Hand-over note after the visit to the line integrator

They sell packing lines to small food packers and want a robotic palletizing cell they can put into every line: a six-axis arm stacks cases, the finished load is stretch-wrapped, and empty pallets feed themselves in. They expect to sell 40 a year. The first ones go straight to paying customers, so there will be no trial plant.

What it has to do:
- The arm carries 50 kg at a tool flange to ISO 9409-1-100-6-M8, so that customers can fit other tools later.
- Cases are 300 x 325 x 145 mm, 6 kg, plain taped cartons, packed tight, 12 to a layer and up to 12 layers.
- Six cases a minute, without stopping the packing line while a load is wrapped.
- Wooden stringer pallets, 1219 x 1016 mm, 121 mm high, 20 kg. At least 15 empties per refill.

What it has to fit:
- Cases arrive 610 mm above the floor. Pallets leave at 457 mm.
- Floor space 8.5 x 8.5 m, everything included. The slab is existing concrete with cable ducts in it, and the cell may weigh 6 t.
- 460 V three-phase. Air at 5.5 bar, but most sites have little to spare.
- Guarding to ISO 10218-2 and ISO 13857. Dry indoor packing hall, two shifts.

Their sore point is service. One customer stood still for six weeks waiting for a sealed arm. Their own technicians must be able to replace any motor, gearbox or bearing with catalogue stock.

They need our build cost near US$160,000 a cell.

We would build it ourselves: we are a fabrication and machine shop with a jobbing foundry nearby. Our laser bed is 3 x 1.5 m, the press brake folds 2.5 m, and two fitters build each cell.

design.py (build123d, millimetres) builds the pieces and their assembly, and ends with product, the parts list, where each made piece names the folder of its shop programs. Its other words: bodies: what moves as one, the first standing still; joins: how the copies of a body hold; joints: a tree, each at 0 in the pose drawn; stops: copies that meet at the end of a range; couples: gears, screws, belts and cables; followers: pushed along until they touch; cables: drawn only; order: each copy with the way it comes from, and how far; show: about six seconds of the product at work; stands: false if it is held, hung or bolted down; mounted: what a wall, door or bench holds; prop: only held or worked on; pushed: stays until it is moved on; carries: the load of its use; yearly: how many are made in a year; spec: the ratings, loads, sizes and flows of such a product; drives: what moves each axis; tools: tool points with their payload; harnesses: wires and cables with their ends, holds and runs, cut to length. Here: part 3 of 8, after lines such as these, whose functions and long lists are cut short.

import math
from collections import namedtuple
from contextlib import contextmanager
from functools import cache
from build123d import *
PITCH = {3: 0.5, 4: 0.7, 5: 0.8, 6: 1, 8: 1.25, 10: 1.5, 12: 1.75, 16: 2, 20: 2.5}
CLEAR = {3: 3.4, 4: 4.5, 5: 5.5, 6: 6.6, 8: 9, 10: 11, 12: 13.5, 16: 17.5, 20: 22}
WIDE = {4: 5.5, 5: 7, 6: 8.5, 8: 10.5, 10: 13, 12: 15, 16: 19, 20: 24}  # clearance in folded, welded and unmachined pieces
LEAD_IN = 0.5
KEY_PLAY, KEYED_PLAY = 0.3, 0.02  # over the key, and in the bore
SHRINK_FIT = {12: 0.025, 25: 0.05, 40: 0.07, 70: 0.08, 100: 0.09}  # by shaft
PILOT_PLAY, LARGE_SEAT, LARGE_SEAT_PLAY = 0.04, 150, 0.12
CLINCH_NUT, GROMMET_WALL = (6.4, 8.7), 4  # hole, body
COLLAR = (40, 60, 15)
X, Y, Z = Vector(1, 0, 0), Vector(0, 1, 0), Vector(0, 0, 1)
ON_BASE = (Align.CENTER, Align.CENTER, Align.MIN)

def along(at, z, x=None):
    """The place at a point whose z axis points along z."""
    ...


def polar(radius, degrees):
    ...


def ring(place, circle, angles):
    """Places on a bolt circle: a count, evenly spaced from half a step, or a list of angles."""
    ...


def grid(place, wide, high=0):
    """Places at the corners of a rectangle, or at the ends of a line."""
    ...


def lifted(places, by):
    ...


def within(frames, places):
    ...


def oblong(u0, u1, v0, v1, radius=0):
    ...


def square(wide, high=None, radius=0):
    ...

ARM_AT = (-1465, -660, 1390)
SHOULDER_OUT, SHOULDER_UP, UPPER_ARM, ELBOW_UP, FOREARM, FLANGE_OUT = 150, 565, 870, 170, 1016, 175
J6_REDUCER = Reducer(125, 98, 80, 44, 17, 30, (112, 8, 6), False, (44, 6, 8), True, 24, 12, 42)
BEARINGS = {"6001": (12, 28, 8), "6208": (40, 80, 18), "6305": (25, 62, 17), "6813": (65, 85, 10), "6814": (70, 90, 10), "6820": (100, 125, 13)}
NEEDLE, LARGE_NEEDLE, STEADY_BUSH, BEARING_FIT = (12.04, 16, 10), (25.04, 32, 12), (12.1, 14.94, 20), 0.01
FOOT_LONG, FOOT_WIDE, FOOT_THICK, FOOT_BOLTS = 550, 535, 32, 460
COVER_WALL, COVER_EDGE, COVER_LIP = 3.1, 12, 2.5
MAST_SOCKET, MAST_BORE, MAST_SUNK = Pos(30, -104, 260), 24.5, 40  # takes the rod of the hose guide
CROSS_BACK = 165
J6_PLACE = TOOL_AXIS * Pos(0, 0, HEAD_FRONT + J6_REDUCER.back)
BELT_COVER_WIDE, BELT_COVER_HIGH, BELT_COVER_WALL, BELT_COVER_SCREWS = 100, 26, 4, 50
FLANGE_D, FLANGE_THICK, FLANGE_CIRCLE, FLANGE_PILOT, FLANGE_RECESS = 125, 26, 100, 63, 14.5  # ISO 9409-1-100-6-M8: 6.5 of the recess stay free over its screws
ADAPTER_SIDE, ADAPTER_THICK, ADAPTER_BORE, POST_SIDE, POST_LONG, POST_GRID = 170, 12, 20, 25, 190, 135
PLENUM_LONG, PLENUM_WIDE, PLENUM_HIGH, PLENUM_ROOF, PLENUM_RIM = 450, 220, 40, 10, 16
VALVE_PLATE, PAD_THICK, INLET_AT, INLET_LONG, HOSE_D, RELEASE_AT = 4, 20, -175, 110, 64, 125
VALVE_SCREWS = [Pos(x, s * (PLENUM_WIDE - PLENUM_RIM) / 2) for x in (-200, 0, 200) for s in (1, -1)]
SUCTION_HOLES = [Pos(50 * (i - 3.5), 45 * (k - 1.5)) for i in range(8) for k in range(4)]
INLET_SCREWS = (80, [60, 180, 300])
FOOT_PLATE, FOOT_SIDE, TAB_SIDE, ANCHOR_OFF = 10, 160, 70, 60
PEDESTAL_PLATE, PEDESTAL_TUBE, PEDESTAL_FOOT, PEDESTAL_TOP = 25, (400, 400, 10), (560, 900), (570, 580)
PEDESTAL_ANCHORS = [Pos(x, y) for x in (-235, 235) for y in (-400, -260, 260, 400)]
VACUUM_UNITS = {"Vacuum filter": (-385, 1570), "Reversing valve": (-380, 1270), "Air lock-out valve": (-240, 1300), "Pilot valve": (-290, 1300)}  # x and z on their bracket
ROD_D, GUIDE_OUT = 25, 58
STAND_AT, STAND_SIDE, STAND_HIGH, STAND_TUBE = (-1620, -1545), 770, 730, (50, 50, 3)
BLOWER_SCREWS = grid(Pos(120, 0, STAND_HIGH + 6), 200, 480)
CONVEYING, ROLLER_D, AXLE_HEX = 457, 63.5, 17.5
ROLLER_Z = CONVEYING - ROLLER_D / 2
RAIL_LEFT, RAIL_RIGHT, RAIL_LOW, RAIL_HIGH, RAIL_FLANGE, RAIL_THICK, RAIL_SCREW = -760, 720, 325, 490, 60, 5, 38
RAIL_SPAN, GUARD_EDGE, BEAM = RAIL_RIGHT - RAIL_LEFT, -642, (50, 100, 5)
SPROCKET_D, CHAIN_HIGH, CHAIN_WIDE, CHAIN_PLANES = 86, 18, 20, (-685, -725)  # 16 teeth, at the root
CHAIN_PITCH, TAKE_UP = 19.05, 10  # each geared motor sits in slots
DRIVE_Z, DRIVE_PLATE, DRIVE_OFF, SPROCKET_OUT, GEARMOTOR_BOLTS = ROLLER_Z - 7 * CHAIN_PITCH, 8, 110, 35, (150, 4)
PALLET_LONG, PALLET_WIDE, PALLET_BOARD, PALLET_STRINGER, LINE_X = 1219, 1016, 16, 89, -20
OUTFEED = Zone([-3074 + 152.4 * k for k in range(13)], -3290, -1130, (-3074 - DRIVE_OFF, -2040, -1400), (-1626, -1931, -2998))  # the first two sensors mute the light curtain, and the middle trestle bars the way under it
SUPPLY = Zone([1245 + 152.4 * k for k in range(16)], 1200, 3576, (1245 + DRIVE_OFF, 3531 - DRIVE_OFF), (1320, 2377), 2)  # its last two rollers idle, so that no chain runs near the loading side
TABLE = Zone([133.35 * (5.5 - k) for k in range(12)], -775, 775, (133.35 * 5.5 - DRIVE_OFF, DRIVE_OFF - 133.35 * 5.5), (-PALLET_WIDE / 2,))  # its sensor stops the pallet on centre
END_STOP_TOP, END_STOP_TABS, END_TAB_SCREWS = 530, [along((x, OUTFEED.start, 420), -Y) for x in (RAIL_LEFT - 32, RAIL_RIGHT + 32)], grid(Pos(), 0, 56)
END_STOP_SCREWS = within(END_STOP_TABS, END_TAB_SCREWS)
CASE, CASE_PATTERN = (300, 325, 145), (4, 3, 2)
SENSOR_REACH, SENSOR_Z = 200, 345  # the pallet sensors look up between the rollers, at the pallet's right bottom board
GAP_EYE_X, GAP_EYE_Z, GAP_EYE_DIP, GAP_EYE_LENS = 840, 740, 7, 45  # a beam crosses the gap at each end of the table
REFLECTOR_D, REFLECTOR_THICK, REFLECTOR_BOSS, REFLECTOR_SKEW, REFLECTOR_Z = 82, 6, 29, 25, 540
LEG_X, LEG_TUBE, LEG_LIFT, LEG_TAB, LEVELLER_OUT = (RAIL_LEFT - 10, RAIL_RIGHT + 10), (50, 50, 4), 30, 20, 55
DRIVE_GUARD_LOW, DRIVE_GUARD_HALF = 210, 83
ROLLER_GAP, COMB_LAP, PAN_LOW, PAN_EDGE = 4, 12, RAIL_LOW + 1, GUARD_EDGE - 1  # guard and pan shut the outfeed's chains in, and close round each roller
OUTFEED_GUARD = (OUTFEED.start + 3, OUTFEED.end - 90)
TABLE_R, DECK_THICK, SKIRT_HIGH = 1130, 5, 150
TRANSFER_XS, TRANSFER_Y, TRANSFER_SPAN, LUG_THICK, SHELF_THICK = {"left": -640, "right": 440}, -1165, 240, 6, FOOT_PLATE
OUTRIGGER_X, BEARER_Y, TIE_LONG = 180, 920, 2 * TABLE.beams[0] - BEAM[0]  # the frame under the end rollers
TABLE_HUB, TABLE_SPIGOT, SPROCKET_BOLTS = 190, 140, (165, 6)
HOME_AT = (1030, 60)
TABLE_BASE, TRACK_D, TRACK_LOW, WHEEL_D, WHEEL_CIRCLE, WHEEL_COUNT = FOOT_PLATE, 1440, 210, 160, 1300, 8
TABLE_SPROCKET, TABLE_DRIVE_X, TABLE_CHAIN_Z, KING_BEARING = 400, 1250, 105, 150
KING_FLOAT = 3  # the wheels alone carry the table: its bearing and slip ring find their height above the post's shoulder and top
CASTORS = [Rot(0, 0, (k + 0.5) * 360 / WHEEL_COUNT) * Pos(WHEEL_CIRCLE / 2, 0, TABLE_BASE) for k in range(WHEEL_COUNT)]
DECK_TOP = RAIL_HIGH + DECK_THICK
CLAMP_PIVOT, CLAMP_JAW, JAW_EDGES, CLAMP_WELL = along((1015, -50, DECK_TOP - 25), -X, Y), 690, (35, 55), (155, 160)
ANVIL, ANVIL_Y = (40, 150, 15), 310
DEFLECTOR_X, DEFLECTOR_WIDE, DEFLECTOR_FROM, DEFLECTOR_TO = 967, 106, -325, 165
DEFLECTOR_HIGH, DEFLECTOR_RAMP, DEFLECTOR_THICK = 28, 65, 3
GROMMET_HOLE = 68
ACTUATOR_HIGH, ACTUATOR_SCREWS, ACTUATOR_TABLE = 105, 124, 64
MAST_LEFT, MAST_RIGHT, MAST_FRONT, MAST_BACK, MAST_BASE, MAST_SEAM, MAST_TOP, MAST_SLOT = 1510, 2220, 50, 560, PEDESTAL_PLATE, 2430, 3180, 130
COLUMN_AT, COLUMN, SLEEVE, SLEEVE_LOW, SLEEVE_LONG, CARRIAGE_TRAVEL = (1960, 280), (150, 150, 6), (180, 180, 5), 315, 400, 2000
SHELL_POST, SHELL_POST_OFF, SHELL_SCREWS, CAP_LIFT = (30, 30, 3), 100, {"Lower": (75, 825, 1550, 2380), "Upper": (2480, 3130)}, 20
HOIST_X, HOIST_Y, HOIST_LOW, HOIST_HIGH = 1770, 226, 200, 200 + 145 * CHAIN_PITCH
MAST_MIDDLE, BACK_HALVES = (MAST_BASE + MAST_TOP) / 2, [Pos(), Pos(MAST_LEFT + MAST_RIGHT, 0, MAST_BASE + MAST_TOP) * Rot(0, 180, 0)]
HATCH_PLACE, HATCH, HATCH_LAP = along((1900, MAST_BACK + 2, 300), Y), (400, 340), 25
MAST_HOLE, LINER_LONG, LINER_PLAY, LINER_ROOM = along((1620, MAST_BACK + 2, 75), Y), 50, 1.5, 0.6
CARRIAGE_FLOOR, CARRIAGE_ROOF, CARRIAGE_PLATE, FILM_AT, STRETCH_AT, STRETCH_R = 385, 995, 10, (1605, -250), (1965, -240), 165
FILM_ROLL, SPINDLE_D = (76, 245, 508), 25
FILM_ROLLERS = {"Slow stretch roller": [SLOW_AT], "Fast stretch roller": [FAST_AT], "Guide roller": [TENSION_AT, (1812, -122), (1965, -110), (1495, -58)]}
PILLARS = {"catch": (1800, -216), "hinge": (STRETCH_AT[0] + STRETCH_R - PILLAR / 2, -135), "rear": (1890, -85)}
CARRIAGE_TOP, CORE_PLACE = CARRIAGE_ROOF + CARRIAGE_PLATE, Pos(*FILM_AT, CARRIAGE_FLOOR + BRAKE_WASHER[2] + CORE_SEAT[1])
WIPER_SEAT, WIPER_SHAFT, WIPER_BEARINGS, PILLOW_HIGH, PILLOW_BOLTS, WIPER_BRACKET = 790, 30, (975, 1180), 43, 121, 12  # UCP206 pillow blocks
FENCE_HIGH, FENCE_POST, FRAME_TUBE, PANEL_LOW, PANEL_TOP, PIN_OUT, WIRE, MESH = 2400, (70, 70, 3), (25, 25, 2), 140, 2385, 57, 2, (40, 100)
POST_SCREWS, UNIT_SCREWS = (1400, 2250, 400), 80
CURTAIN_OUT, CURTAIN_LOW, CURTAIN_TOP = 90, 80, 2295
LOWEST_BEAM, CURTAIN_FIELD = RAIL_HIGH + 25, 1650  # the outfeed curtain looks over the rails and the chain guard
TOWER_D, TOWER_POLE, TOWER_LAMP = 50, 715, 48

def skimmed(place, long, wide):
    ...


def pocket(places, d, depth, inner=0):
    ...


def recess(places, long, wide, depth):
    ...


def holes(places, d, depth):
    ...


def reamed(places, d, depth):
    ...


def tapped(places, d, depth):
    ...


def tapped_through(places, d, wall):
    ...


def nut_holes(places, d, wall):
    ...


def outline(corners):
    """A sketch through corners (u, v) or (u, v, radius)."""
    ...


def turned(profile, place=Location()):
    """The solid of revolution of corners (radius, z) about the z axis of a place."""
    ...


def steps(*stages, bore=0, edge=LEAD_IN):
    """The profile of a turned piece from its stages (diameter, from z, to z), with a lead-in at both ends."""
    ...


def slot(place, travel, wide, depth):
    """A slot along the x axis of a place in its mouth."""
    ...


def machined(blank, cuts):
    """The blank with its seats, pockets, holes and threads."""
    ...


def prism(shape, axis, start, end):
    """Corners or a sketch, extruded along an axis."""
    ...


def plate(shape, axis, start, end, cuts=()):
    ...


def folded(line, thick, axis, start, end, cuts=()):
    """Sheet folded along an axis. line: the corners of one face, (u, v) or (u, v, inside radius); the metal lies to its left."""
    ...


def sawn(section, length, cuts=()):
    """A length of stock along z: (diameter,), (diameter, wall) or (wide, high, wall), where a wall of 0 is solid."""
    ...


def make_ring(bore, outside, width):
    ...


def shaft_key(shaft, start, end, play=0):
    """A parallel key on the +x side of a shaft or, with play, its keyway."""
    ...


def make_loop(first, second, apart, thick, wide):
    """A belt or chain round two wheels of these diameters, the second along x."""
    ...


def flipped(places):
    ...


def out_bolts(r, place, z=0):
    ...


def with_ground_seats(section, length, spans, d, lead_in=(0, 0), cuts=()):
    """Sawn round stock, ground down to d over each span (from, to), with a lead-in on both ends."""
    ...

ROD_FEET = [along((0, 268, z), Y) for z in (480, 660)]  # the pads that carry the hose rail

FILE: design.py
def belt_cover_skin(wall=0):
    with BuildPart() as skin:
        with BuildSketch():
            SlotCenterToCenter(CROSS_BACK, BELT_COVER_WIDE - 2 * wall)
        extrude(amount=BELT_COVER_HIGH - wall, taper=3)
        fillet(skin.faces().sort_by(Axis.Z)[-1].edges(), COVER_EDGE - wall)
    return skin.part


@cache
def make_belt_cover():
    bosses = grid(Pos(), BELT_COVER_SCREWS)
    with BuildPart() as cover:
        add(belt_cover_skin())
        add(belt_cover_skin(BELT_COVER_WALL), mode=Mode.SUBTRACT)
        with Locations(*bosses):
            Cone(6, 7.5, BELT_COVER_HIGH - 2, align=ON_BASE)
    return machined(cover.part, holes(lifted(bosses, BELT_COVER_HIGH), 7, BELT_COVER_HIGH))


FLANGE_BOLTS = (FLANGE_CIRCLE, 6)


@cache
def make_tool_flange():
    sunk, e = J6_PLACE.position.X - FLANGE_OUT, LEAD_IN
    pilot, spigot = FLANGE_PILOT / 2, J6_REDUCER.carrier / 2
    bore = [(pilot + e, 0), (pilot, -e), (pilot, -FLANGE_RECESS), (12, -FLANGE_RECESS), (12, sunk), (spigot, sunk), (spigot, e - FLANGE_THICK), (spigot + e, -FLANGE_THICK)]
    return machined(turned(steps((FLANGE_D, -FLANGE_THICK, 0))[:-2] + bore), [
        *holes(out_bolts(J6_REDUCER, Pos(), -FLANGE_RECESS), CLEAR[8], 6), *tapped(ring(Pos(), *FLANGE_BOLTS), 8, 16), *reamed(Pos(FLANGE_CIRCLE / 2, 0), 8, FLANGE_THICK + 1)])


# ---------------------------------------------------------------- Vacuum gripper


@cache
def make_gripper_adapter():
    top = Pos(0, 0, ADAPTER_THICK)
    return plate(square(ADAPTER_SIDE, radius=12), "Z", 0, ADAPTER_THICK, [
        *holes(ring(top, *FLANGE_BOLTS) + grid(top, POST_GRID, POST_GRID), CLEAR[8], ADAPTER_THICK), *holes(top * Pos(FLANGE_CIRCLE / 2, 0), 8.1, ADAPTER_THICK), *reamed(top, ADAPTER_BORE, ADAPTER_THICK + 1)])


@cache
def make_gripper_pilot():  # centres the gripper in the ISO 9409-1 recess
    return machined(turned(steps((FLANGE_PILOT - PILOT_PLAY, -5.5, 0), (ADAPTER_BORE + 0.03, 0, ADAPTER_THICK - 1))), [])


@cache
def make_gripper_post():
    return sawn((POST_SIDE, POST_SIDE, 0), POST_LONG, tapped([Pos(0, 0, POST_LONG), *flipped(Pos())], 8, 18))

@cache
def make_gripper_body():
    top, under = along((0, 0, 0), -Z), Pos(0, 0, PLENUM_HIGH)
    return plate(square(PLENUM_LONG, PLENUM_WIDE), "Z", 0, PLENUM_HIGH, [
        *skimmed(under, PLENUM_LONG, PLENUM_WIDE), *recess(under, PLENUM_LONG - 2 * PLENUM_RIM, PLENUM_WIDE - 2 * PLENUM_RIM, PLENUM_HIGH - PLENUM_ROOF),
        *tapped(within(under, VALVE_SCREWS), 5, 10), *skimmed(top, PLENUM_LONG, PLENUM_WIDE), *holes(grid(top, POST_GRID, POST_GRID), CLEAR[8], PLENUM_ROOF),
        *pocket(top * Pos(INLET_AT, 0), HOSE_D - 12, PLENUM_ROOF + 1), *tapped_through(ring(top * Pos(INLET_AT, 0) * Rot(0, 0, 180), *INLET_SCREWS), 5, PLENUM_ROOF),
        *holes(top * Pos(RELEASE_AT, 0), 16, PLENUM_ROOF), *tapped_through(grid(top * Pos(RELEASE_AT, 0), 0, 100), 5, PLENUM_ROOF)])


@cache
def make_valve_plate():  # its small ports keep the vacuum up where no case covers them
    top = Pos(0, 0, VALVE_PLATE)
    return plate(square(PLENUM_LONG, PLENUM_WIDE, 3), "Z", 0, VALVE_PLATE, holes(within(top, VALVE_SCREWS), CLEAR[5], VALVE_PLATE) + holes(within(top, SUCTION_HOLES), 6.5, VALVE_PLATE))


@cache
def make_suction_pad():
    top = Pos(0, 0, PAD_THICK)
    return plate(square(PLENUM_LONG, PLENUM_WIDE - 2 * PLENUM_RIM + 4, 10), "Z", 0, PAD_THICK, holes(within(top, SUCTION_HOLES), 32, PAD_THICK))


@cache
def make_hose_inlet():
    return machined(turned(steps((94, 0, 8), (HOSE_D - 2, 8, INLET_LONG), bore=HOSE_D - 12)), holes(ring(Pos(0, 0, 8), *INLET_SCREWS), CLEAR[5], 8))


@cache
def make_release_valve():
    with BuildPart() as valve:
        add(prism(square(50, 120, 4), "Z", 0, 8))
        add(prism(square(46, 76, 4), "Z", 8, 75))
        Cylinder(19, 130, align=ON_BASE)
    return machined(valve.part, holes(grid(Pos(0, 0, 8), 0, 100), CLEAR[5], 8))


# ---------------------------------------------------------------- Feet, drives and other bought units


def disc(d, bore=0):
    with BuildSketch() as sketch:
        Circle(d / 2)
        if bore:
            Circle(bore / 2, mode=Mode.SUBTRACT)
    return sketch.sketch


def barrel(d, start, end, place=Location(), edge=0):
    return turned(steps((d, start, end), edge=edge), place)


def block(x0, x1, y0, y1, z0, z1, radius=0):
    return prism(oblong(x0, x1, y0, y1, radius), "Z", z0, z1)


def merged(solids, less=(), cuts=()):
    with BuildPart() as part:
        add(list(solids))
        if less:
            add(list(less), mode=Mode.SUBTRACT)
    return machined(part.part, list(cuts))


def hexagon(place, flats, start, end):
    with BuildPart() as bar:
        with BuildSketch(Plane(place).offset(start)):
            RegularPolygon(flats / 2, 6, major_radius=False)
        extrude(amount=end - start)
    return bar.part


@cache
def make_anchor(d, grip):  # the stud and nut
    return merged([barrel(d, 0, grip + 2.5 * d), barrel(2 * d, grip, grip + 3), hexagon(Pos(), 1.5 * d, grip + 3, grip + 3 + d)])


FOOT_ANCHORS = [Pos(ANCHOR_OFF, ANCHOR_OFF), Pos(-ANCHOR_OFF, -ANCHOR_OFF)]


LEVELLER_ANCHOR = Pos(0, -65)
LEVELLER_THREAD = [{"male": True, "d": 16, "pitch": PITCH[16], "from": [0, 0, LEG_LIFT], "to": [0, 0, 105]}]


@cache
def make_levelling_foot():
    return merged([block(-45, 45, -90, 40, 0, FOOT_PLATE, 8), hexagon(Pos(), 24, FOOT_PLATE, 19), barrel(16, 19, 105), hexagon(Pos(), 24, LEG_LIFT - 8, LEG_LIFT)], cuts=holes(lifted(LEVELLER_ANCHOR, FOOT_PLATE), WIDE[12], FOOT_PLATE))


GEARMOTOR_HOLES = tapped(ring(Pos(), *GEARMOTOR_BOLTS), 8, 23)
GEARMOTOR_SOCKET, GEARMOTOR_ENCODER = along((0, 0, -270), -Z), along((40, 0, -270), -Z)


@cache
def make_gearmotor_case(encoder=False):
    sockets = [barrel(18, -12, 0, GEARMOTOR_SOCKET), *[barrel(14, -12, 0, GEARMOTOR_ENCODER)] * encoder]
    return merged([block(-70, 70, -70, 70, -100, 0, 14), barrel(128, -215, -100), barrel(138, -260, -205, edge=8), *sockets], [barrel(25.06, -80, 0)], GEARMOTOR_HOLES)


@cache
def make_gearmotor_shaft():
    return merged([barrel(25, -79.9, 50, edge=1), shaft_key(25, 8, 48)])


@cache
def make_drive_wheel(d, wide):
    return merged([make_ring(25, d, wide)], [shaft_key(25, 0, wide, KEY_PLAY)])


@cache
def make_idler_stud():
    return merged([block(-70, 70, -70, 70, -30, 0, 14), barrel(COLLAR[0] + 6, 0, SPROCKET_OUT - CHAIN_WIDE / 2 - 0.1), barrel(COLLAR[0], 0, 62, edge=1)], cuts=GEARMOTOR_HOLES)


@cache
def make_idler_sprocket():
    return turned(steps((SPROCKET_D, SPROCKET_OUT - CHAIN_WIDE / 2, SPROCKET_OUT + CHAIN_WIDE / 2), bore=COLLAR[0] + 0.06))


@cache
def make_roller_axle(span, flats=AXLE_HEX):
    """A sprung hexagon axle between faces that stand span apart."""
    d = round(1.2 * flats)
    return merged([turned(steps((d + 4, 0.1, 4.9), (d, 4.9, span - 4.9), (d + 4, span - 4.9, span - 0.1), edge=0)), hexagon(Pos(), flats, -12, span + 12)])


@cache
def make_axle_end():
    """One end of a pallet roller's axle, which runs right through the tube."""
    d = round(1.2 * AXLE_HEX)
    return merged([turned(steps((d + 4, 0.1, 4.9), (d, 4.9, 65), edge=0)), hexagon(Pos(), AXLE_HEX, -12, 2)])


@cache
def make_roller(d, span, wheels=(), flats=AXLE_HEX, neck=0):
    """wheels: the diameter and the place of each sprocket; neck: how much of the far end is only a hub."""
    body = [barrel(d, 5, span - 5 - neck), *([barrel(32, 5, span - 5)] if neck else [])]
    return merged(body + [barrel(size, at - 6, at + 6) for size, at in wheels], [barrel(round(1.2 * flats) + 0.06, 0, span)])


PALLET_SPROCKETS = tuple((SPROCKET_D, x - RAIL_LEFT) for x in CHAIN_PLANES)
FILM_SPAN = CARRIAGE_ROOF - CARRIAGE_FLOOR
SLOW_WHEEL, FAST_WHEEL = (104, FILM_SPAN - 55), (40, FILM_SPAN - 55)  # the film leaves 2.6 times as fast as it comes


def make_chain(apart, first=SPROCKET_D):
    return make_loop(first, SPROCKET_D, apart, CHAIN_HIGH, CHAIN_WIDE)


ACTUATOR_HOLES = tapped_through(grid(Pos(0, 0, ACTUATOR_HIGH), 0, ACTUATOR_TABLE), 8, 20)


@cache
def make_actuator_body():
    return merged([block(-75, 75, -50, 50, 0, 10, 10), barrel(100, 10, 84.9)], [barrel(30.06, 20, 85)], holes(grid(Pos(0, 0, 10), ACTUATOR_SCREWS), CLEAR[8], 10))


@cache
def make_actuator_table():
    return machined(turned(steps((30, 20.1, 85), (90, 85, ACTUATOR_HIGH))), ACTUATOR_HOLES)


TOWER_AXIS = along((26, 0, 33), Y)


def unit_holes(place):
    return grid(place, 0, UNIT_SCREWS)


def post_holes(place, wall):
    return nut_holes(unit_holes(place), 5, wall) + holes(place, 14, wall)


def wall_unit(*solids):
    """A bought unit on its own strap, which two screws hold; y is up."""
    return merged([block(-14, 14, -52, 52, 0, 5), block(-14, 14, -25, 25, 5, 40), *solids], [barrel(12, 5, 300, p) for p in unit_holes(Pos())], holes(unit_holes(Pos(0, 0, 5)), CLEAR[5], 5))


@cache
def make_vacuum_filter():
    upright = along((0, 0, 100), Y)
    return wall_unit(barrel(160, -90, 70, upright, 10), barrel(176, 70, 100, upright, 6), barrel(HOSE_D - 2, -120, -90, upright), barrel(HOSE_D - 2, 0, 120, along((0, 0, 100), -X)))


@cache
def make_reversing_valve():  # its fourth port, below, blows off through a silencer
    upright = along((0, 0, 100), Y)
    return wall_unit(block(-60, 60, -60, 60, 40, 160, 12), barrel(HOSE_D - 2, -90, 90, upright), barrel(HOSE_D - 2, 160, 190), barrel(HOSE_D - 2, 0, 90, along((0, 0, 100), -X)),
                     barrel(80, -265, -85, upright, 4))


@cache
def make_lock_out_valve():
    return wall_unit(block(-30, 30, -32, 32, 10, 70, 5), barrel(55, 70, 100, edge=6))


@cache
def make_pilot_valve():  # joins the lock-out valve port to port
    return wall_unit(block(-20, 20, -30, 30, 10, 70, 3), block(-14, 14, -20, 20, 70, 100, 3))


@cache
def make_field_block():
    return wall_unit(block(-28, 28, -70, 70, 5, 40, 5), barrel(16, 40, 45, edge=2))


@cache
def make_light_curtain():
    """It looks along x, and turns on a pin at each end until its brackets are drawn tight."""
    return merged([block(-28, 28, -38, 38, CURTAIN_LOW, CURTAIN_TOP, 8), barrel(20, CURTAIN_LOW - 8, CURTAIN_TOP + 8)], [block(24, 28, -14, 14, LOWEST_BEAM, LOWEST_BEAM + CURTAIN_FIELD)])


@cache
def make_curtain_bracket():
    side, _, wall = FENCE_POST
    pivot = Pos(CURTAIN_OUT, 0)
    return merged([prism(square(side + 9, radius=8), "Z", 0, 30), barrel(120, 0, 8, pivot)], [prism(square(side, radius=1.5 * wall), "Z", 0, 30), barrel(20, 0, 8, pivot)])


@cache
def make_slim_curtain():
    high, _, low = POST_SCREWS
    seats = within([Pos(), Pos(0, high - low)], unit_holes(Pos(0, 0, 5)))
    return merged([block(-16, 16, -100, 1730, 0, 35)], [barrel(12, 0, 30, p) for p in seats], holes(seats, CLEAR[5], 5))


@cache
def make_gate_switch():
    return wall_unit(block(-22, 22, -130, 190, 5, 50, 5), barrel(36, 50, 72, Pos(0, -90), 4), barrel(22, 50, 58, Pos(0, 90)), barrel(22, 50, 58, Pos(0, 140)))


@cache
def make_signal_tower():
    return wall_unit(block(8, 42, -25, 25, 5, 48), barrel(20, 0, TOWER_POLE, TOWER_AXIS), barrel(TOWER_D, TOWER_POLE, TOWER_POLE + 36, TOWER_AXIS, 3))


@cache
def make_signal_lamps():
    return merged([barrel(TOWER_D - 14, 0, 4 * TOWER_LAMP), *(barrel(TOWER_D, k * TOWER_LAMP + 10, (k + 1) * TOWER_LAMP, edge=3) for k in range(4))])


@cache
def make_photo_eye():
    """It looks along -x."""
    return wall_unit(block(-22, 22, -30, 30, 5, 50, 4), barrel(22, 22, 26, along((0, 0, 30), -X)))


SENSOR_HIGH, SENSOR_SOCKET = 54, along((0, -30, 32), -Y)


@cache
def make_sensor():
    """It looks along z."""
    return wall_unit(block(-22, 22, -30, 30, 5, 50, 4), barrel(22, 50, SENSOR_HIGH))


@cache
def make_gap_eye():
    """It looks along -x."""
    return wall_unit(block(-70, 70, -65, 65, 5, 85, 10), barrel(30, 70, 74, along((0, 0, GAP_EYE_LENS), -X)))


@cache
def make_reflector():
    """It stands askew on its boss; its prisms send the beam back from up to 30 degrees."""
    disc = barrel(REFLECTOR_D, 0, REFLECTOR_THICK, Pos(0, 0, REFLECTOR_BOSS - 10) * Rot(0, REFLECTOR_SKEW, 0))
    return merged([disc, barrel(16, 0, REFLECTOR_BOSS)], [barrel(10, 10, REFLECTOR_BOSS)], holes(Pos(0, 0, 10), CLEAR[5], 10))


LAMP_SEAT = Pos(45, -10, 160)


@cache
def make_carriage_box():
    return wall_unit(block(-50, 70, -60, 60, 5, 105, 10), barrel(20, -60, 0, LAMP_SEAT), turned([(0, 0), (22, 0), (22, 45, 16), (0, 45)], LAMP_SEAT))


# ---------------------------------------------------------------- Pedestal, blower stand and hose guides
PEDESTAL_HIGH = ARM_AT[2] - PEDESTAL_PLATE
FIELD_BLOCK = along((0, -PEDESTAL_TUBE[1] / 2, 1100), -Y)  # on the column
VACUUM_PLACES = {name: along((x, -PEDESTAL_TUBE[1] / 2 - 8, z), -Y) for name, (x, z) in VACUUM_UNITS.items()}


@cache
def make_pedestal_foot():
    return plate(square(*PEDESTAL_FOOT, 25), "Z", 0, PEDESTAL_PLATE, holes(lifted([*PEDESTAL_ANCHORS, Pos()], PEDESTAL_PLATE), WIDE[20], PEDESTAL_PLATE))


@cache
def make_pedestal_column():
    return sawn(PEDESTAL_TUBE, PEDESTAL_HIGH - PEDESTAL_PLATE, tapped_through(unit_holes(FIELD_BLOCK), 5, PEDESTAL_TUBE[2]))


@cache
def make_pedestal_gusset():
    return plate([(20, 0), (220, 0), (220, 30), (30, 450), (0, 450), (0, 20)], "X", -6, 6)


@cache
def make_pedestal_top():
    return plate(square(*PEDESTAL_TOP, 25), "Z", 0, PEDESTAL_PLATE, tapped_through(grid(Pos(0, 0, PEDESTAL_PLATE), FOOT_BOLTS, FOOT_BOLTS), 20, PEDESTAL_PLATE))


@cache
def make_vacuum_bracket():
    face = -PEDESTAL_TUBE[1] / 2
    corners = [(-430, 1200, 10), (-100, 1200), (-100, 1355), (-330, 1355, 10), (-330, 1635, 10), (-430, 1635, 10)]
    return plate(corners, "Y", face - 8, face, [c for place in VACUUM_PLACES.values() for c in tapped_through(unit_holes(place), 5, 8)])


@cache
def make_stand_leg():
    return sawn(STAND_TUBE, STAND_HIGH)


@cache
def make_stand_rail():
    return sawn(STAND_TUBE, STAND_SIDE - 2 * STAND_TUBE[0])


@cache
def make_stand_top():
    return plate(square(STAND_SIDE, radius=6), "Z", STAND_HIGH, STAND_HIGH + 6, nut_holes(BLOWER_SCREWS, 10, 6))


@cache
def make_stand_tab():
    return plate(square(TAB_SIDE), "Z", 0, FOOT_PLATE, holes(Pos(0, 0, FOOT_PLATE), WIDE[12], FOOT_PLATE))


PENDANT, HOLSTER_HIGH = (55, 190, 300), 50  # it stands in a holster on the controller's left side
PENDANT_PLACE = Pos(-301 - PENDANT[0] / 2, -60, 280)


@cache
def make_robot_controller():
    low = STAND_TUBE[0] + 5
    skids = [block(x - 25, x + 25, -STAND_SIDE / 2, STAND_SIDE / 2, STAND_TUBE[0], low + 10) for x in (-250, 250)]  # they lie across the stand's lower rails
    vents = [block(x, x + 14, -241, -234, low + 130, low + 420) for x in range(60, 240, 36)]
    holster, room = (PENDANT_PLACE * prism(square(PENDANT[0] + grow, PENDANT[1] + grow), "Z", floor, HOLSTER_HIGH) for grow, floor in ((8, -3), (2, 0)))
    return merged([*skids, block(-300, 300, -240, 240, low + 10, low + 540, 12), holster], [*vents, room])


@cache
def make_teach_pendant():
    thick, wide, high = PENDANT
    screen = block(-thick / 2, 2 - thick / 2, 20 - wide / 2, wide / 2 - 20, high - 170, high - 60)
    return merged([prism(square(thick, wide, 12), "Z", 0, high), barrel(32, 0, 20, along((-thick / 2, -50, high - 30), -X), 3)], [screen])


BLOWER_PORTS = [along((-70, y, STAND_HIGH + 85), -X) for y in (-150, 150)]


@cache
def make_blower():
    low, shaft = STAND_HIGH + 6, along((0, 0, STAND_HIGH + 300), X)
    ring_case = turned([(0, 185), (200, 185), (265, 200, 40), (265, 350, 50), (170, 370), (0, 355)], shaft)
    motor = [barrel(220, -110, 190, shaft), barrel(240, -200, -100, shaft, 20), block(45, 175, -70, 70, low + 380, low + 490, 12)]
    fins = [shaft * Rot(0, 0, a) * block(-122, 122, -3, 3, -95, 170) for a in range(0, 180, 20)]
    silencers = [turned(steps((130, -350, -25), (HOSE_D - 2, -25, 0), edge=2), port) for port in BLOWER_PORTS]
    return merged([block(-10, 330, -265, 265, low, low + 10, 15), block(60, 300, -170, 170, low, low + 70), ring_case, *motor, *fins, *silencers], cuts=holes(lifted(BLOWER_SCREWS, 10), WIDE[10], 10))


TURRET_ROD, MAST_ROD, CROSS_ROD, SHORT_ROD, STUB_ROD = 300, 500, 460, 130, 45


@cache
def make_turret_rod():
    return sawn((ROD_D, 3), TURRET_ROD)


@cache
def make_hose_mast():
    return with_ground_seats((ROD_D, 4.5), MAST_ROD, [(0, MAST_SUNK)], MAST_BORE + SHRINK_FIT[ROD_D])


@cache
def make_hose_cross_rod():
    return sawn((ROD_D, 3), CROSS_ROD)


@cache
def make_hose_top_rod():
    return sawn((ROD_D, 3), SHORT_ROD)


@cache
def make_hose_rail_stub():
    return sawn((ROD_D, 3), STUB_ROD)


@cache
def make_hose_rail():
    face = ROD_FEET[0].position.Y
    return plate(oblong(-20, 20, 350, 740, 8), "Y", face, face + 10, holes(lifted(ROD_FEET, 10), CLEAR[10], 10))


@cache
def make_guide_holder():
    """On a rod's end, which is z = 0; the hose runs along x."""
    hose = along((0, 0, GUIDE_OUT), X)
    return merged([barrel(31, -30, 12), barrel(110, -16, 16, hose)], [barrel(ROD_D, -30, 0), barrel(92, -16, 16, hose)])


@cache
def make_guide_ring():
    return turned(steps((108, -30, -16), (92, -16, 16), (108, 16, 30), bore=HOSE_D + 6, edge=4), along((0, 0, GUIDE_OUT), X))


@cache
def make_swivel_sleeve():
    return turned(steps((44, -34, -24.1), (31, -24.1, 24.1), (44, 24.1, 34), bore=ROD_D))


@cache
def make_swivel_head():
    return merged([block(-22, 52, -24, 24, -24, 24, 8)], [barrel(31.06, -30, 30), barrel(ROD_D, -30, 30, along((30, 0, 0), Y))])


# ---------------------------------------------------------------- Pallet conveyors


def beam_screws(rows):
    return [Pos(x, y, RAIL_LOW) for x in (RAIL_LEFT - RAIL_SCREW, RAIL_RIGHT + RAIL_SCREW) for y in rows]


DRIVE_GUARD_SCREWS = flipped(grid(Pos(RAIL_LEFT - RAIL_SCREW, OUTFEED.rollers[0], RAIL_LOW), 0, 100))


def top_screws(zone, x):
    return [Pos(x, y, RAIL_HIGH) for y in (zone.start + 200, (zone.start + zone.end) / 2, zone.end - 200)]


def rail(zone, side):
    web = RAIL_RIGHT if side > 0 else RAIL_LEFT
    edge = web + side * RAIL_FLANGE
    channel = folded([(edge, RAIL_HIGH), (web, RAIL_HIGH), (web, RAIL_LOW), (edge, RAIL_LOW)][::side], RAIL_THICK, "Y", zone.start, zone.end)
    cuts = holes(flipped([p for p in beam_screws([*zone.beams, *[TRANSFER_Y] * (zone is OUTFEED)]) if p.position.X * side > 0]), WIDE[10], RAIL_THICK)
    if side < 0 and zone is OUTFEED:
        cuts += nut_holes(DRIVE_GUARD_SCREWS, 6, RAIL_THICK)
    if side < 0:
        cuts += nut_holes(top_screws(zone, web + side * RAIL_SCREW), 10, RAIL_THICK)
    return merged([channel], [hexagon(along((web, y, ROLLER_Z), X), AXLE_HEX + 0.3, -8, 8) for y in zone.rollers], cuts)


def roller_notches(zone, toward):
    """Room for the rollers in a guard's inner wall, open upward or downward."""
    return [slot(along((GUARD_EDGE + 10, y, ROLLER_Z + toward * ROLLER_D / 2), X, Z), ROLLER_D, ROLLER_D + 2 * ROLLER_GAP, 20) for y in zone.rollers]


def chain_guard(zone, span, combed=False):
    line = [(RAIL_LEFT - RAIL_FLANGE + 4, RAIL_HIGH), (GUARD_EDGE, RAIL_HIGH), (GUARD_EDGE, ROLLER_Z - COMB_LAP if combed else CONVEYING + 6)]
    return merged([folded(line, 2, "Y", *span)], roller_notches(zone, -1) * combed, holes(lifted(top_screws(zone, RAIL_LEFT - RAIL_SCREW), 2), WIDE[10], 2))


@cache
def make_outfeed_left_rail():
    return rail(OUTFEED, -1)


@cache
def make_outfeed_right_rail():
    return rail(OUTFEED, 1)


@cache
def make_supply_rail():
    return rail(SUPPLY, -1)


@cache
def make_table_rail():
    return rail(TABLE, -1)


@cache
def make_outfeed_chain_guard():
    return chain_guard(OUTFEED, OUTFEED_GUARD, combed=True)


@cache
def make_supply_chain_guard():
    return chain_guard(SUPPLY, (SUPPLY.start + 45, SUPPLY.end - 45))


@cache
def make_table_chain_guard():
    return chain_guard(TABLE, (TABLE.start + 45, TABLE.end - 45))


@cache
def make_outfeed_chain_pan():  # the drive's chain comes up through its floor, out of the drive guard
    y, half = OUTFEED.rollers[0], DRIVE_OFF - BEAM[0] / 2 + 2
    line = [(RAIL_LEFT, PAN_LOW + 40), (RAIL_LEFT, PAN_LOW), (PAN_EDGE, PAN_LOW), (PAN_EDGE, ROLLER_Z + COMB_LAP)]
    return merged([folded(line, 2, "Y", *OUTFEED_GUARD)], [*roller_notches(OUTFEED, 1), block(RAIL_LEFT, GUARD_EDGE, y - half, y + half, RAIL_LOW, DRIVE_Z + 82)])


BEAM_PLACE = along((RAIL_LEFT - RAIL_FLANGE, 0, RAIL_LOW - BEAM[1] / 2), X, Y)


@cache
def make_cross_beam():
    long, end = RAIL_SPAN + 2 * RAIL_FLANGE, RAIL_FLANGE - RAIL_SCREW
    return sawn(BEAM, long, nut_holes([along((0, BEAM[1] / 2, z), Y) for z in (end, long - end)], 10, BEAM[2]))


@cache
def make_conveyor_leg():
    return sawn(LEG_TUBE, RAIL_LOW - BEAM[1] - LEG_LIFT - LEG_TAB)


@cache
def make_leg_tab():
    return plate(oblong(-LEG_TUBE[0] / 2, LEVELLER_OUT + 20, -LEG_TUBE[1] / 2, LEG_TUBE[1] / 2, 6), "Z", 0, LEG_TAB, tapped_through(Pos(LEVELLER_OUT, 0, LEG_TAB), 16, LEG_TAB))


@cache
def make_leg_brace():
    return sawn((20, 80, 2), LEG_X[1] - LEG_X[0] - LEG_TUBE[0])


@cache
def make_drive_guard_side():
    y, web = OUTFEED.rollers[0], RAIL_LEFT - 2
    line = [(web, DRIVE_GUARD_LOW), (web, RAIL_LOW), (RAIL_LEFT - RAIL_FLANGE + 5, RAIL_LOW)]
    return folded(line, 2, "Y", y - DRIVE_GUARD_HALF, y + DRIVE_GUARD_HALF, holes(lifted(DRIVE_GUARD_SCREWS, 2), WIDE[6], 2))


@cache
def make_drive_guard_tray():
    front, rear = OUTFEED.rollers[0] - DRIVE_GUARD_HALF, OUTFEED.rollers[0] + DRIVE_GUARD_HALF
    return folded([(front, DRIVE_GUARD_LOW), (rear, DRIVE_GUARD_LOW), (rear, RAIL_LOW - 2)], 2, "X", RAIL_LEFT - 2, CHAIN_PLANES[0] + SPROCKET_OUT - DRIVE_PLATE - 2)


def motor_slots(place, thick, angle, bore=40):
    """The slots in which a geared motor is set, at this angle to the place's x, to take up its chain or belt."""
    with BuildPart() as slots:
        with BuildSketch(Plane(place)):
            SlotCenterToCenter(2 * TAKE_UP, bore, rotation=angle)
            with Locations(*ring(Pos(), *GEARMOTOR_BOLTS)):
                SlotCenterToCenter(2 * TAKE_UP, CLEAR[8], rotation=angle)
        extrude(amount=-thick)
    return slots.solids()


@cache
def make_drive_plate():
    return merged([prism(square(2 * DRIVE_OFF - BEAM[0], 160, 4), "Z", 0, DRIVE_PLATE)], motor_slots(Pos(0, 0, DRIVE_PLATE), DRIVE_PLATE, 90))


@cache
def make_end_stop():
    line = [(OUTFEED.start, RAIL_LOW), (OUTFEED.start, END_STOP_TOP), (OUTFEED.start + 45, END_STOP_TOP)]
    return folded(line, RAIL_THICK, "X", RAIL_LEFT - RAIL_FLANGE, RAIL_RIGHT + RAIL_FLANGE, holes(lifted(END_STOP_SCREWS, RAIL_THICK), WIDE[10], RAIL_THICK))


@cache
def make_end_stop_tab():
    return plate(square(2 * (32 - RAIL_THICK), 90), "Z", -15, 0, tapped_through(END_TAB_SCREWS, 10, 15))


EYE_PLACE = along((RAIL_LEFT - RAIL_FLANGE - 45, OUTFEED.start + 60, 700), -Y)
GAP_EYE, REFLECTOR = along((GAP_EYE_X, GAP_EYE_LENS, GAP_EYE_Z), -Y) * Rot(0, 0, GAP_EYE_DIP), along((0, -20, REFLECTOR_Z), X, -Y)


def eye_bracket(eye, side, top):
    """It stands beside a rail, with a tongue in the rail's channel."""
    x, y, _ = eye.position
    low, under, tongue = RAIL_LOW + RAIL_THICK, RAIL_HIGH - RAIL_THICK, (RAIL_RIGHT if side > 0 else RAIL_LEFT) + 14 * side
    inner, outer = x - 45 * side, x + 45 * side
    corners = [(outer, low, 25), (tongue, low), (tongue, under), (inner, under), (inner, top, 25), (outer, top, 25)]
    return plate(corners, "Y", y, y + 6, tapped_through(unit_holes(eye), 5, 6))


@cache
def make_photo_eye_bracket():
    return eye_bracket(EYE_PLACE, -1, 860)


@cache
def make_gap_eye_bracket():
    return eye_bracket(GAP_EYE, 1, GAP_EYE_Z + 70)


@cache
def make_mounting_strap():
    return plate([(-20, -55, 8), (20, -55, 8), (20, SENSOR_REACH), (-20, SENSOR_REACH)], "Z", -6, 0, tapped_through(unit_holes(Pos()), 5, 6))


@cache
def make_roller_lug():
    low = RAIL_LOW + SHELF_THICK - ROLLER_Z
    return merged([prism([(-20, low), (20, low), (20, 20, 12), (-20, 20, 12)], "Z", 0, LUG_THICK)], [hexagon(Pos(), AXLE_HEX + 0.3, 0, LUG_THICK)])


@cache
def make_pallet():
    half, deep, top = PALLET_LONG / 2, PALLET_WIDE / 2, PALLET_BOARD + PALLET_STRINGER
    ends = [(-half, 140), (half - 140, 140)]
    decks = [(x, wide, 0) for x, wide in ends + [(x - 45, 90) for x in (-130, 0, 130)]] + [(x, wide, top) for x, wide in ends + [(160 * k - 48, 96) for k in range(-2, 3)]]
    boards = [block(x, x + wide, -deep, deep, z, z + PALLET_BOARD) for x, wide, z in decks]
    stringers = [block(-half, half, y - 18, y + 18, PALLET_BOARD, top) for y in (18 - deep, 0, deep - 18)]
    return merged(boards + stringers, [prism(oblong(x - 115, x + 115, -20, PALLET_BOARD + 30, 20), "Y", -deep, deep) for x in (-325, 325)])


@cache
def make_case():
    long, wide, high = CASE
    return merged([prism(square(long - 3, wide - 3), "Z", 0, high)], [block(-long / 2, long / 2, -1, 1, high - 3, high)])


# ---------------------------------------------------------------- Turntable
SLIP_RING_FOOT, SLIP_RING_RACE = KING_BEARING + 25, (62, 240, 250)  # the stator hangs in the rotor by the unit's own bearing: diameter, from, to
TORQUE_PIN = Pos(31, 0, SLIP_RING_FOOT - KING_FLOAT)  # keeps the slip ring's stator from turning
TABLE_ANCHORS = ring(Pos(), WHEEL_CIRCLE + 60, [90, 180, 270]) + grid(Pos(880, 0), 0, 400)
CASTOR_SCREWS, KING_SCREWS, SLIP_RING_SCREWS = grid(Pos(), 100), ring(Pos(0, 0, TABLE_BASE), 128, 4), grid(Pos(0, 0, RAIL_LOW - BEAM[1]), 110)


@cache
def make_table_base():
    with BuildSketch() as shape:
        Circle(TRACK_D / 2 + 10)
        add(outline(oblong(0, 968, -250, 250)))
    return plate(shape.sketch, "Z", 0, TABLE_BASE, holes(lifted(TABLE_ANCHORS, TABLE_BASE), WIDE[12], TABLE_BASE) + tapped_through(within(CASTORS, CASTOR_SCREWS) + KING_SCREWS, 10, TABLE_BASE))


WHEEL_AXLE = along((0, 0, TRACK_LOW - TABLE_BASE - WHEEL_D / 2), X)


@cache
def make_castor_fork():
    top = WHEEL_AXLE.position.Z + 22
    cheeks = [prism([(-50, 8), (50, 8), (22, top, 15), (-22, top, 15)], "X", x, x + 6) for x in (-31.2, 25.2)]
    return merged([block(-65, 65, -52, 52, 0, 10, 10), *cheeks, barrel(20, -34, 34, WHEEL_AXLE)], cuts=holes(lifted(CASTOR_SCREWS, 10), CLEAR[10], 10))


@cache
def make_castor_wheel():
    return turned(steps((WHEEL_D, -25, 25), bore=20.06, edge=3), WHEEL_AXLE)


@cache
def make_king_post():
    shoulder = KING_BEARING - KING_FLOAT
    post = turned(steps((148, TABLE_BASE, TABLE_BASE + 10), (106, TABLE_BASE + 10, shoulder), (100.02, shoulder, TORQUE_PIN.position.Z), bore=44))
    return machined(post, holes(lifted(KING_SCREWS, 10), CLEAR[10], 10) + holes([along((0, 53 * side, 55), Y * side) for side in (1, -1)], 24, 36) + reamed(TORQUE_PIN, 5, 10))


SPROCKET_SEAT = along((0, 0, TABLE_CHAIN_Z + CHAIN_WIDE / 2), -Z)


@cache
def make_table_hub():
    low, seat_top, r = TABLE_CHAIN_Z - 12, KING_BEARING + BEARINGS["6820"][2], BEARINGS["6820"][1] / 2 - BEARING_FIT
    skin = steps((TABLE_SPIGOT - PILOT_PLAY, low, SPROCKET_SEAT.position.Z), (TABLE_HUB, SPROCKET_SEAT.position.Z, TRACK_LOW))[:-2]
    return machined(turned(skin + [(r - 6, TRACK_LOW), (r - 6, seat_top), (r, seat_top), (r, low + 1), (r + 1, low)]), tapped(ring(SPROCKET_SEAT, *SPROCKET_BOLTS), 10, 18))


@cache
def make_table_sprocket():
    return machined(make_ring(TABLE_SPIGOT, TABLE_SPROCKET, CHAIN_WIDE), holes(ring(Pos(0, 0, CHAIN_WIDE), *SPROCKET_BOLTS), CLEAR[10], CHAIN_WIDE))


@cache
def make_table_tie():
    return sawn(BEAM, TIE_LONG)


@cache
def make_table_outrigger():
    return sawn(BEAM, BEARER_Y - TABLE.beams[0] - BEAM[0])

@cache
def make_track_disc():
    top = RAIL_LOW - BEAM[1]
    return plate(disc(TRACK_D, 70), "Z", TRACK_LOW, top, tapped_through(SLIP_RING_SCREWS, 6, top - TRACK_LOW))


@cache
def make_slip_ring_stator():
    top = SLIP_RING_FOOT
    return merged([turned(steps((43.8, KING_BEARING + 5, top), (68, top, top + 4), (54, top + 4, 290))), barrel(*SLIP_RING_RACE), barrel(4.9, KING_FLOAT - 8, KING_FLOAT + 1, TORQUE_PIN)])


@cache
def make_slip_ring_rotor():
    low, (d, start, end) = RAIL_LOW - BEAM[1], SLIP_RING_RACE
    return merged([turned(steps((130, low, low + 6), (86, low + 6, 310)))], [barrel(54.06, low, 290.1), barrel(d + 0.06, start - 0.03, end + 0.03)], holes(lifted(SLIP_RING_SCREWS, 6), WIDE[6], 6))


def segment(x0, x1, y0, y1, less=None):
    """The part of the table's round that lies within a rectangle."""
    with BuildSketch() as shape:
        Circle(TABLE_R)
        add(outline(oblong(x0, x1, y0, y1)), mode=Mode.INTERSECT)
        if less:
            add(outline(less), mode=Mode.SUBTRACT)
    return shape.sketch


def deck(shape, screwed, cuts=()):
    return plate(shape, "Z", RAIL_HIGH, DECK_TOP, [*holes(lifted(top_screws(TABLE, screwed), DECK_THICK), WIDE[10], DECK_THICK), *cuts])


@cache
def make_left_deck():
    return deck(segment(-TABLE_R - 1, RAIL_LEFT, TABLE.start, TABLE.end), RAIL_LEFT - RAIL_SCREW)


@cache
def make_right_deck():  # its inner edge guides the pallet
    guide, edge, (x, y, _), (wide, long) = 2 * LINE_X - GUARD_EDGE, RAIL_RIGHT + RAIL_FLANGE + 30, CLAMP_PIVOT.position, CLAMP_WELL
    corners = [(guide, TABLE.start, 40), (edge, TABLE.start), (x + 40, DEFLECTOR_FROM - DEFLECTOR_RAMP - 10, 20), (x + 40, ANVIL_Y, 20),
               (x - 95, y + CLAMP_JAW + 10, 20), (edge, TABLE.end), (guide, TABLE.end, 40)]
    with BuildSketch() as shape:
        add(outline(corners))
        add(outline(oblong(x + 1 - wide, x + 1, y - long / 2, y + long / 2, 3)), mode=Mode.SUBTRACT)
    return deck(shape.sketch, RAIL_RIGHT + RAIL_SCREW)


@cache
def make_deck_skirt():
    r, half = TABLE_R - 10, 38
    ends = [Vector(*polar(r, s * half)) + Vector(*polar(30, s * (half + 90))) for s in (1, -1)]
    return folded([tuple(ends[0])[:2], (r / math.cos(math.radians(half)), 0, r), tuple(ends[1])[:2]], 3, "Z", RAIL_HIGH - SKIRT_HIGH, RAIL_HIGH)


@cache
def make_table_end_plate():
    return plate(segment(-TABLE_R, TABLE_R, TABLE.end, TABLE_R + 1, oblong(-705, -280, 700, 824, 10)), "Z", RAIL_LOW, RAIL_LOW + SHELF_THICK)


@cache
def make_film_deflector():  # covers the clamp's actuator; a film edge that sags slides up its ramps
    top = DECK_TOP + DEFLECTOR_HIGH
    line = [(DEFLECTOR_FROM - DEFLECTOR_RAMP, DECK_TOP), (DEFLECTOR_FROM, top), (DEFLECTOR_TO, top), (DEFLECTOR_TO + DEFLECTOR_RAMP, DECK_TOP)]
    return folded(line, DEFLECTOR_THICK, "X", DEFLECTOR_X - DEFLECTOR_WIDE / 2, DEFLECTOR_X + DEFLECTOR_WIDE / 2)


@cache
def make_film_clamp_base():  # hangs under the deck; the wiper's actuator stands on a second one
    top, back = CLAMP_PIVOT.position.Z - RAIL_HIGH, PILLOW_HIGH + WIPER_BRACKET
    return plate([(-95, top), (95, top), (95, back, 12), (-95, back, 12)], "Z", -10, 0, tapped_through(grid(Pos(), ACTUATOR_SCREWS), 8, 10))


@cache
def make_film_clamp_arm():
    under, back = JAW_EDGES
    with BuildSketch() as shape:
        Circle(45)
        add(outline([(-30, 0), (-30, -back, 15), (CLAMP_JAW, -back, 9), (CLAMP_JAW, -under, 9), (65, -under, 30), (20, 0)]))
    return plate(shape.sketch, "Z", 0, 10, holes(grid(Pos(0, 0, 10), 0, ACTUATOR_TABLE), CLEAR[8], 10))


@cache
def make_anvil():
    return prism(square(*ANVIL[:2]), "Z", 0, ANVIL[2])


# ---------------------------------------------------------------- Wrapper mast, carriage and wiper
MAST_ANCHORS = [Pos(x, y) for x, y in ((1020, 510), (1400, -440), (2170, -440), (1440, 510))]
TABLE_DRIVE = along((TABLE_DRIVE_X, 0, TABLE_CHAIN_Z + SPROCKET_OUT), -Z)
HOME_SENSOR = Pos(*HOME_AT, TABLE_DRIVE.position.Z)


@cache
def make_mast_base():
    return plate(oblong(970, MAST_RIGHT + 12, -490, MAST_BACK + 14, 15), "Z", 0, MAST_BASE, holes(lifted(MAST_ANCHORS, MAST_BASE), WIDE[20], MAST_BASE))


@cache
def make_table_drive_guard():
    top = TABLE_DRIVE.position.Z
    return merged([folded([(130, MAST_BASE), (130, top), (-470, top), (-470, MAST_BASE)], 6, "X", 985, 1340)], motor_slots(flipped(TABLE_DRIVE)[0], 6, 0),
                  tapped_through(unit_holes(HOME_SENSOR), 5, 6))


@cache
def make_mast_column():
    return sawn(COLUMN, MAST_TOP - MAST_BASE)


@cache
def make_hoist_plate():  # the shaft comes through from behind, and its sprocket goes on from the front
    blank = prism(oblong(-75, COLUMN_AT[0] - COLUMN[0] / 2 - HOIST_X, -80, 80, 4), "Z", 0, DRIVE_PLATE)
    return merged([blank], motor_slots(Pos(0, 0, DRIVE_PLATE), DRIVE_PLATE, 90, COLLAR[0] + 8))


HATCH_SCREWS = grid(Pos(), HATCH[0] + HATCH_LAP, HATCH[1] + HATCH_LAP)
MAST_LEVELS = {"Lower": (MAST_BASE, MAST_SEAM), "Upper": (MAST_SEAM, MAST_TOP)}
MAST_CAP_SCREWS = grid(Pos(*COLUMN_AT, MAST_TOP + CAP_LIFT), 100, 100)


def front_screws(side, heights):
    return [along((COLUMN_AT[0] + side * SHELL_POST_OFF, MAST_FRONT, z), -Y) for z in heights]


def side_screws(side, heights):
    return [along((MAST_RIGHT if side > 0 else MAST_LEFT, MAST_BACK - 22, z), X * side) for z in heights]


def mast_shell(side, level):
    (x, radius), (low, high) = (MAST_RIGHT, 130) if side > 0 else (MAST_LEFT, 200), MAST_LEVELS[level]
    cuts = holes(front_screws(side, SHELL_SCREWS[level]) + side_screws(side, SHELL_SCREWS[level]), 6.5, 2)
    return folded([(COLUMN_AT[0] + side * MAST_SLOT / 2, MAST_FRONT), (x, MAST_FRONT, radius), (x, MAST_BACK)][::side], 2, "Z", low + 1, high - 1, cuts)


@cache
def make_lower_left_mast_shell():
    return mast_shell(-1, "Lower")


@cache
def make_lower_right_mast_shell():
    return mast_shell(1, "Lower")


@cache
def make_upper_left_mast_shell():
    return mast_shell(-1, "Upper")


@cache
def make_upper_right_mast_shell():
    return mast_shell(1, "Upper")


@cache
def make_mast_back():  # the lower half; upside down it is the upper half, and its cable hole vents the hoist's motor
    left, right, back = MAST_LEFT + 2, MAST_RIGHT - 2, MAST_BACK + 2
    sheet = folded([(right, back - 42), (right, back), (left, back), (left, back - 42)], 2, "Z", MAST_BASE, MAST_MIDDLE)
    heights = sorted({min(z, 2 * MAST_MIDDLE - z) for level in SHELL_SCREWS.values() for z in level})
    nuts = within(HATCH_PLACE, HATCH_SCREWS) + lifted(side_screws(1, heights) + side_screws(-1, heights), -2)
    return merged([sheet], [HATCH_PLACE * prism(square(*HATCH, 20), "Z", -2, 0)], holes(nuts, CLINCH_NUT[0], 2) + holes(MAST_HOLE, GROMMET_HOLE, 2))


@cache
def make_mast_hatch():
    return plate(square(HATCH[0] + 2 * HATCH_LAP, HATCH[1] + 2 * HATCH_LAP, 10), "Z", 0, 2, holes(lifted(HATCH_SCREWS, 2), 6, 2))


@cache
def make_mast_cap():
    left, right, front, back = MAST_LEFT - 5, MAST_RIGHT + 5, MAST_FRONT - 5, MAST_BACK + 7
    return plate([(left, front, 205), (right, front, 135), (right, back, 5), (left, back, 5)], "Z", MAST_TOP + CAP_LIFT, MAST_TOP + CAP_LIFT + 6,
                 holes(lifted(MAST_CAP_SCREWS, 6), CLEAR[8], 6))


@cache
def make_column_plug():
    (x, y), half, top = COLUMN_AT, COLUMN[0] / 2 - COLUMN[2] - 0.2, MAST_TOP + CAP_LIFT
    return plate(oblong(x - half, x + half, y - half, y + half, 8), "Z", top - 25, top, tapped_through(MAST_CAP_SCREWS, 8, 25))


@cache
def make_shell_post():
    mouths = [along((0, -SHELL_POST[1] / 2, z - MAST_BASE), -Y) for heights in SHELL_SCREWS.values() for z in heights]
    return sawn(SHELL_POST, MAST_TOP - MAST_BASE, nut_holes(mouths, 5, SHELL_POST[2]))


LINERS = [Pos(0, 0, z) for z in (0, SLEEVE_LONG - LINER_LONG)]
LINER_SCREWS = [along((side * SLEEVE[0] / 2, 0, LINER_LONG / 2), X * side) for side in (1, -1)]


@cache
def make_carriage_sleeve():
    return sawn(SLEEVE, SLEEVE_LONG, tapped_through(within(LINERS, LINER_SCREWS), 5, SLEEVE[2]))


@cache
def make_sleeve_liner():  # one half: the tip of a screw keeps it in, and it slides out and off the column with the carriage in place
    half, corner = SLEEVE[0] / 2 - SLEEVE[2], SLEEVE[2] / 2
    side = half - LINER_ROOM / 2
    bush = prism([(LINER_ROOM / 2, -side), (half, -side, corner), (half, side, corner), (LINER_ROOM / 2, side)], "Z", 0, LINER_LONG)
    return merged([bush], [prism(square(COLUMN[0] + LINER_PLAY, radius=8), "Z", 0, LINER_LONG)], holes(LINER_SCREWS[0], 5, 16))


@cache
def make_carriage_arm():
    x, y = FILM_ROLLERS["Guide roller"][2]  # the middle idler's axle ends in a hole
    return sawn((100, 60, 4), 570, holes(along((x - COLUMN_AT[0], 30, COLUMN_AT[1] - SLEEVE[1] / 2 - y), Y), 22, 4))


ANCHOR_LONG = COLUMN_AT[0] - SLEEVE[0] / 2 - HOIST_X - SPROCKET_D / 2 - CHAIN_HIGH
LINK_PLATES, LINK_SCREWS, LINK_THICK = [Pos(0, 0, ANCHOR_LONG) * Rot(0, 0, a) for a in (0, 180)], grid(Pos(CHAIN_PITCH, 0), 0, CHAIN_PITCH), 2.4


@cache
def make_chain_anchor():
    return sawn((80, 150, 0), ANCHOR_LONG, tapped(within(LINK_PLATES, LINK_SCREWS), 5, 16))


@cache
def make_attachment_plate():  # one side of the chain's attachment link; its two pins are left off like those of the other links
    side = CHAIN_WIDE / 2 + 0.1
    return merged([block(side, 28, -17, 17, 0, LINK_THICK), block(side, side + LINK_THICK, -17, 17, 0, CHAIN_HIGH)], cuts=holes(lifted(LINK_SCREWS, LINK_THICK), CLEAR[5], LINK_THICK))


def carriage_plate(corners, low, slots=(), cuts=()):
    axles = [hexagon(Pos(*at, low), AXLE_HEX + 0.3, 0, CARRIAGE_PLATE) for spots in FILM_ROLLERS.values() for at in spots]
    return merged([prism(corners, "Z", low, low + CARRIAGE_PLATE)], axles + list(slots), cuts)


@cache
def make_carriage_floor():
    spindle = holes(Pos(*FILM_AT, CARRIAGE_FLOOR), SPINDLE_D + 0.2, CARRIAGE_PLATE)
    return carriage_plate([(1460, -400, 140), (2145, -420, 170), (2145, 10, 10), (1460, 10, 50)], CARRIAGE_FLOOR - CARRIAGE_PLATE, cuts=spindle)


ROOF_SCREWS = [Pos(*at, CARRIAGE_TOP) for at in PILLARS.values()]
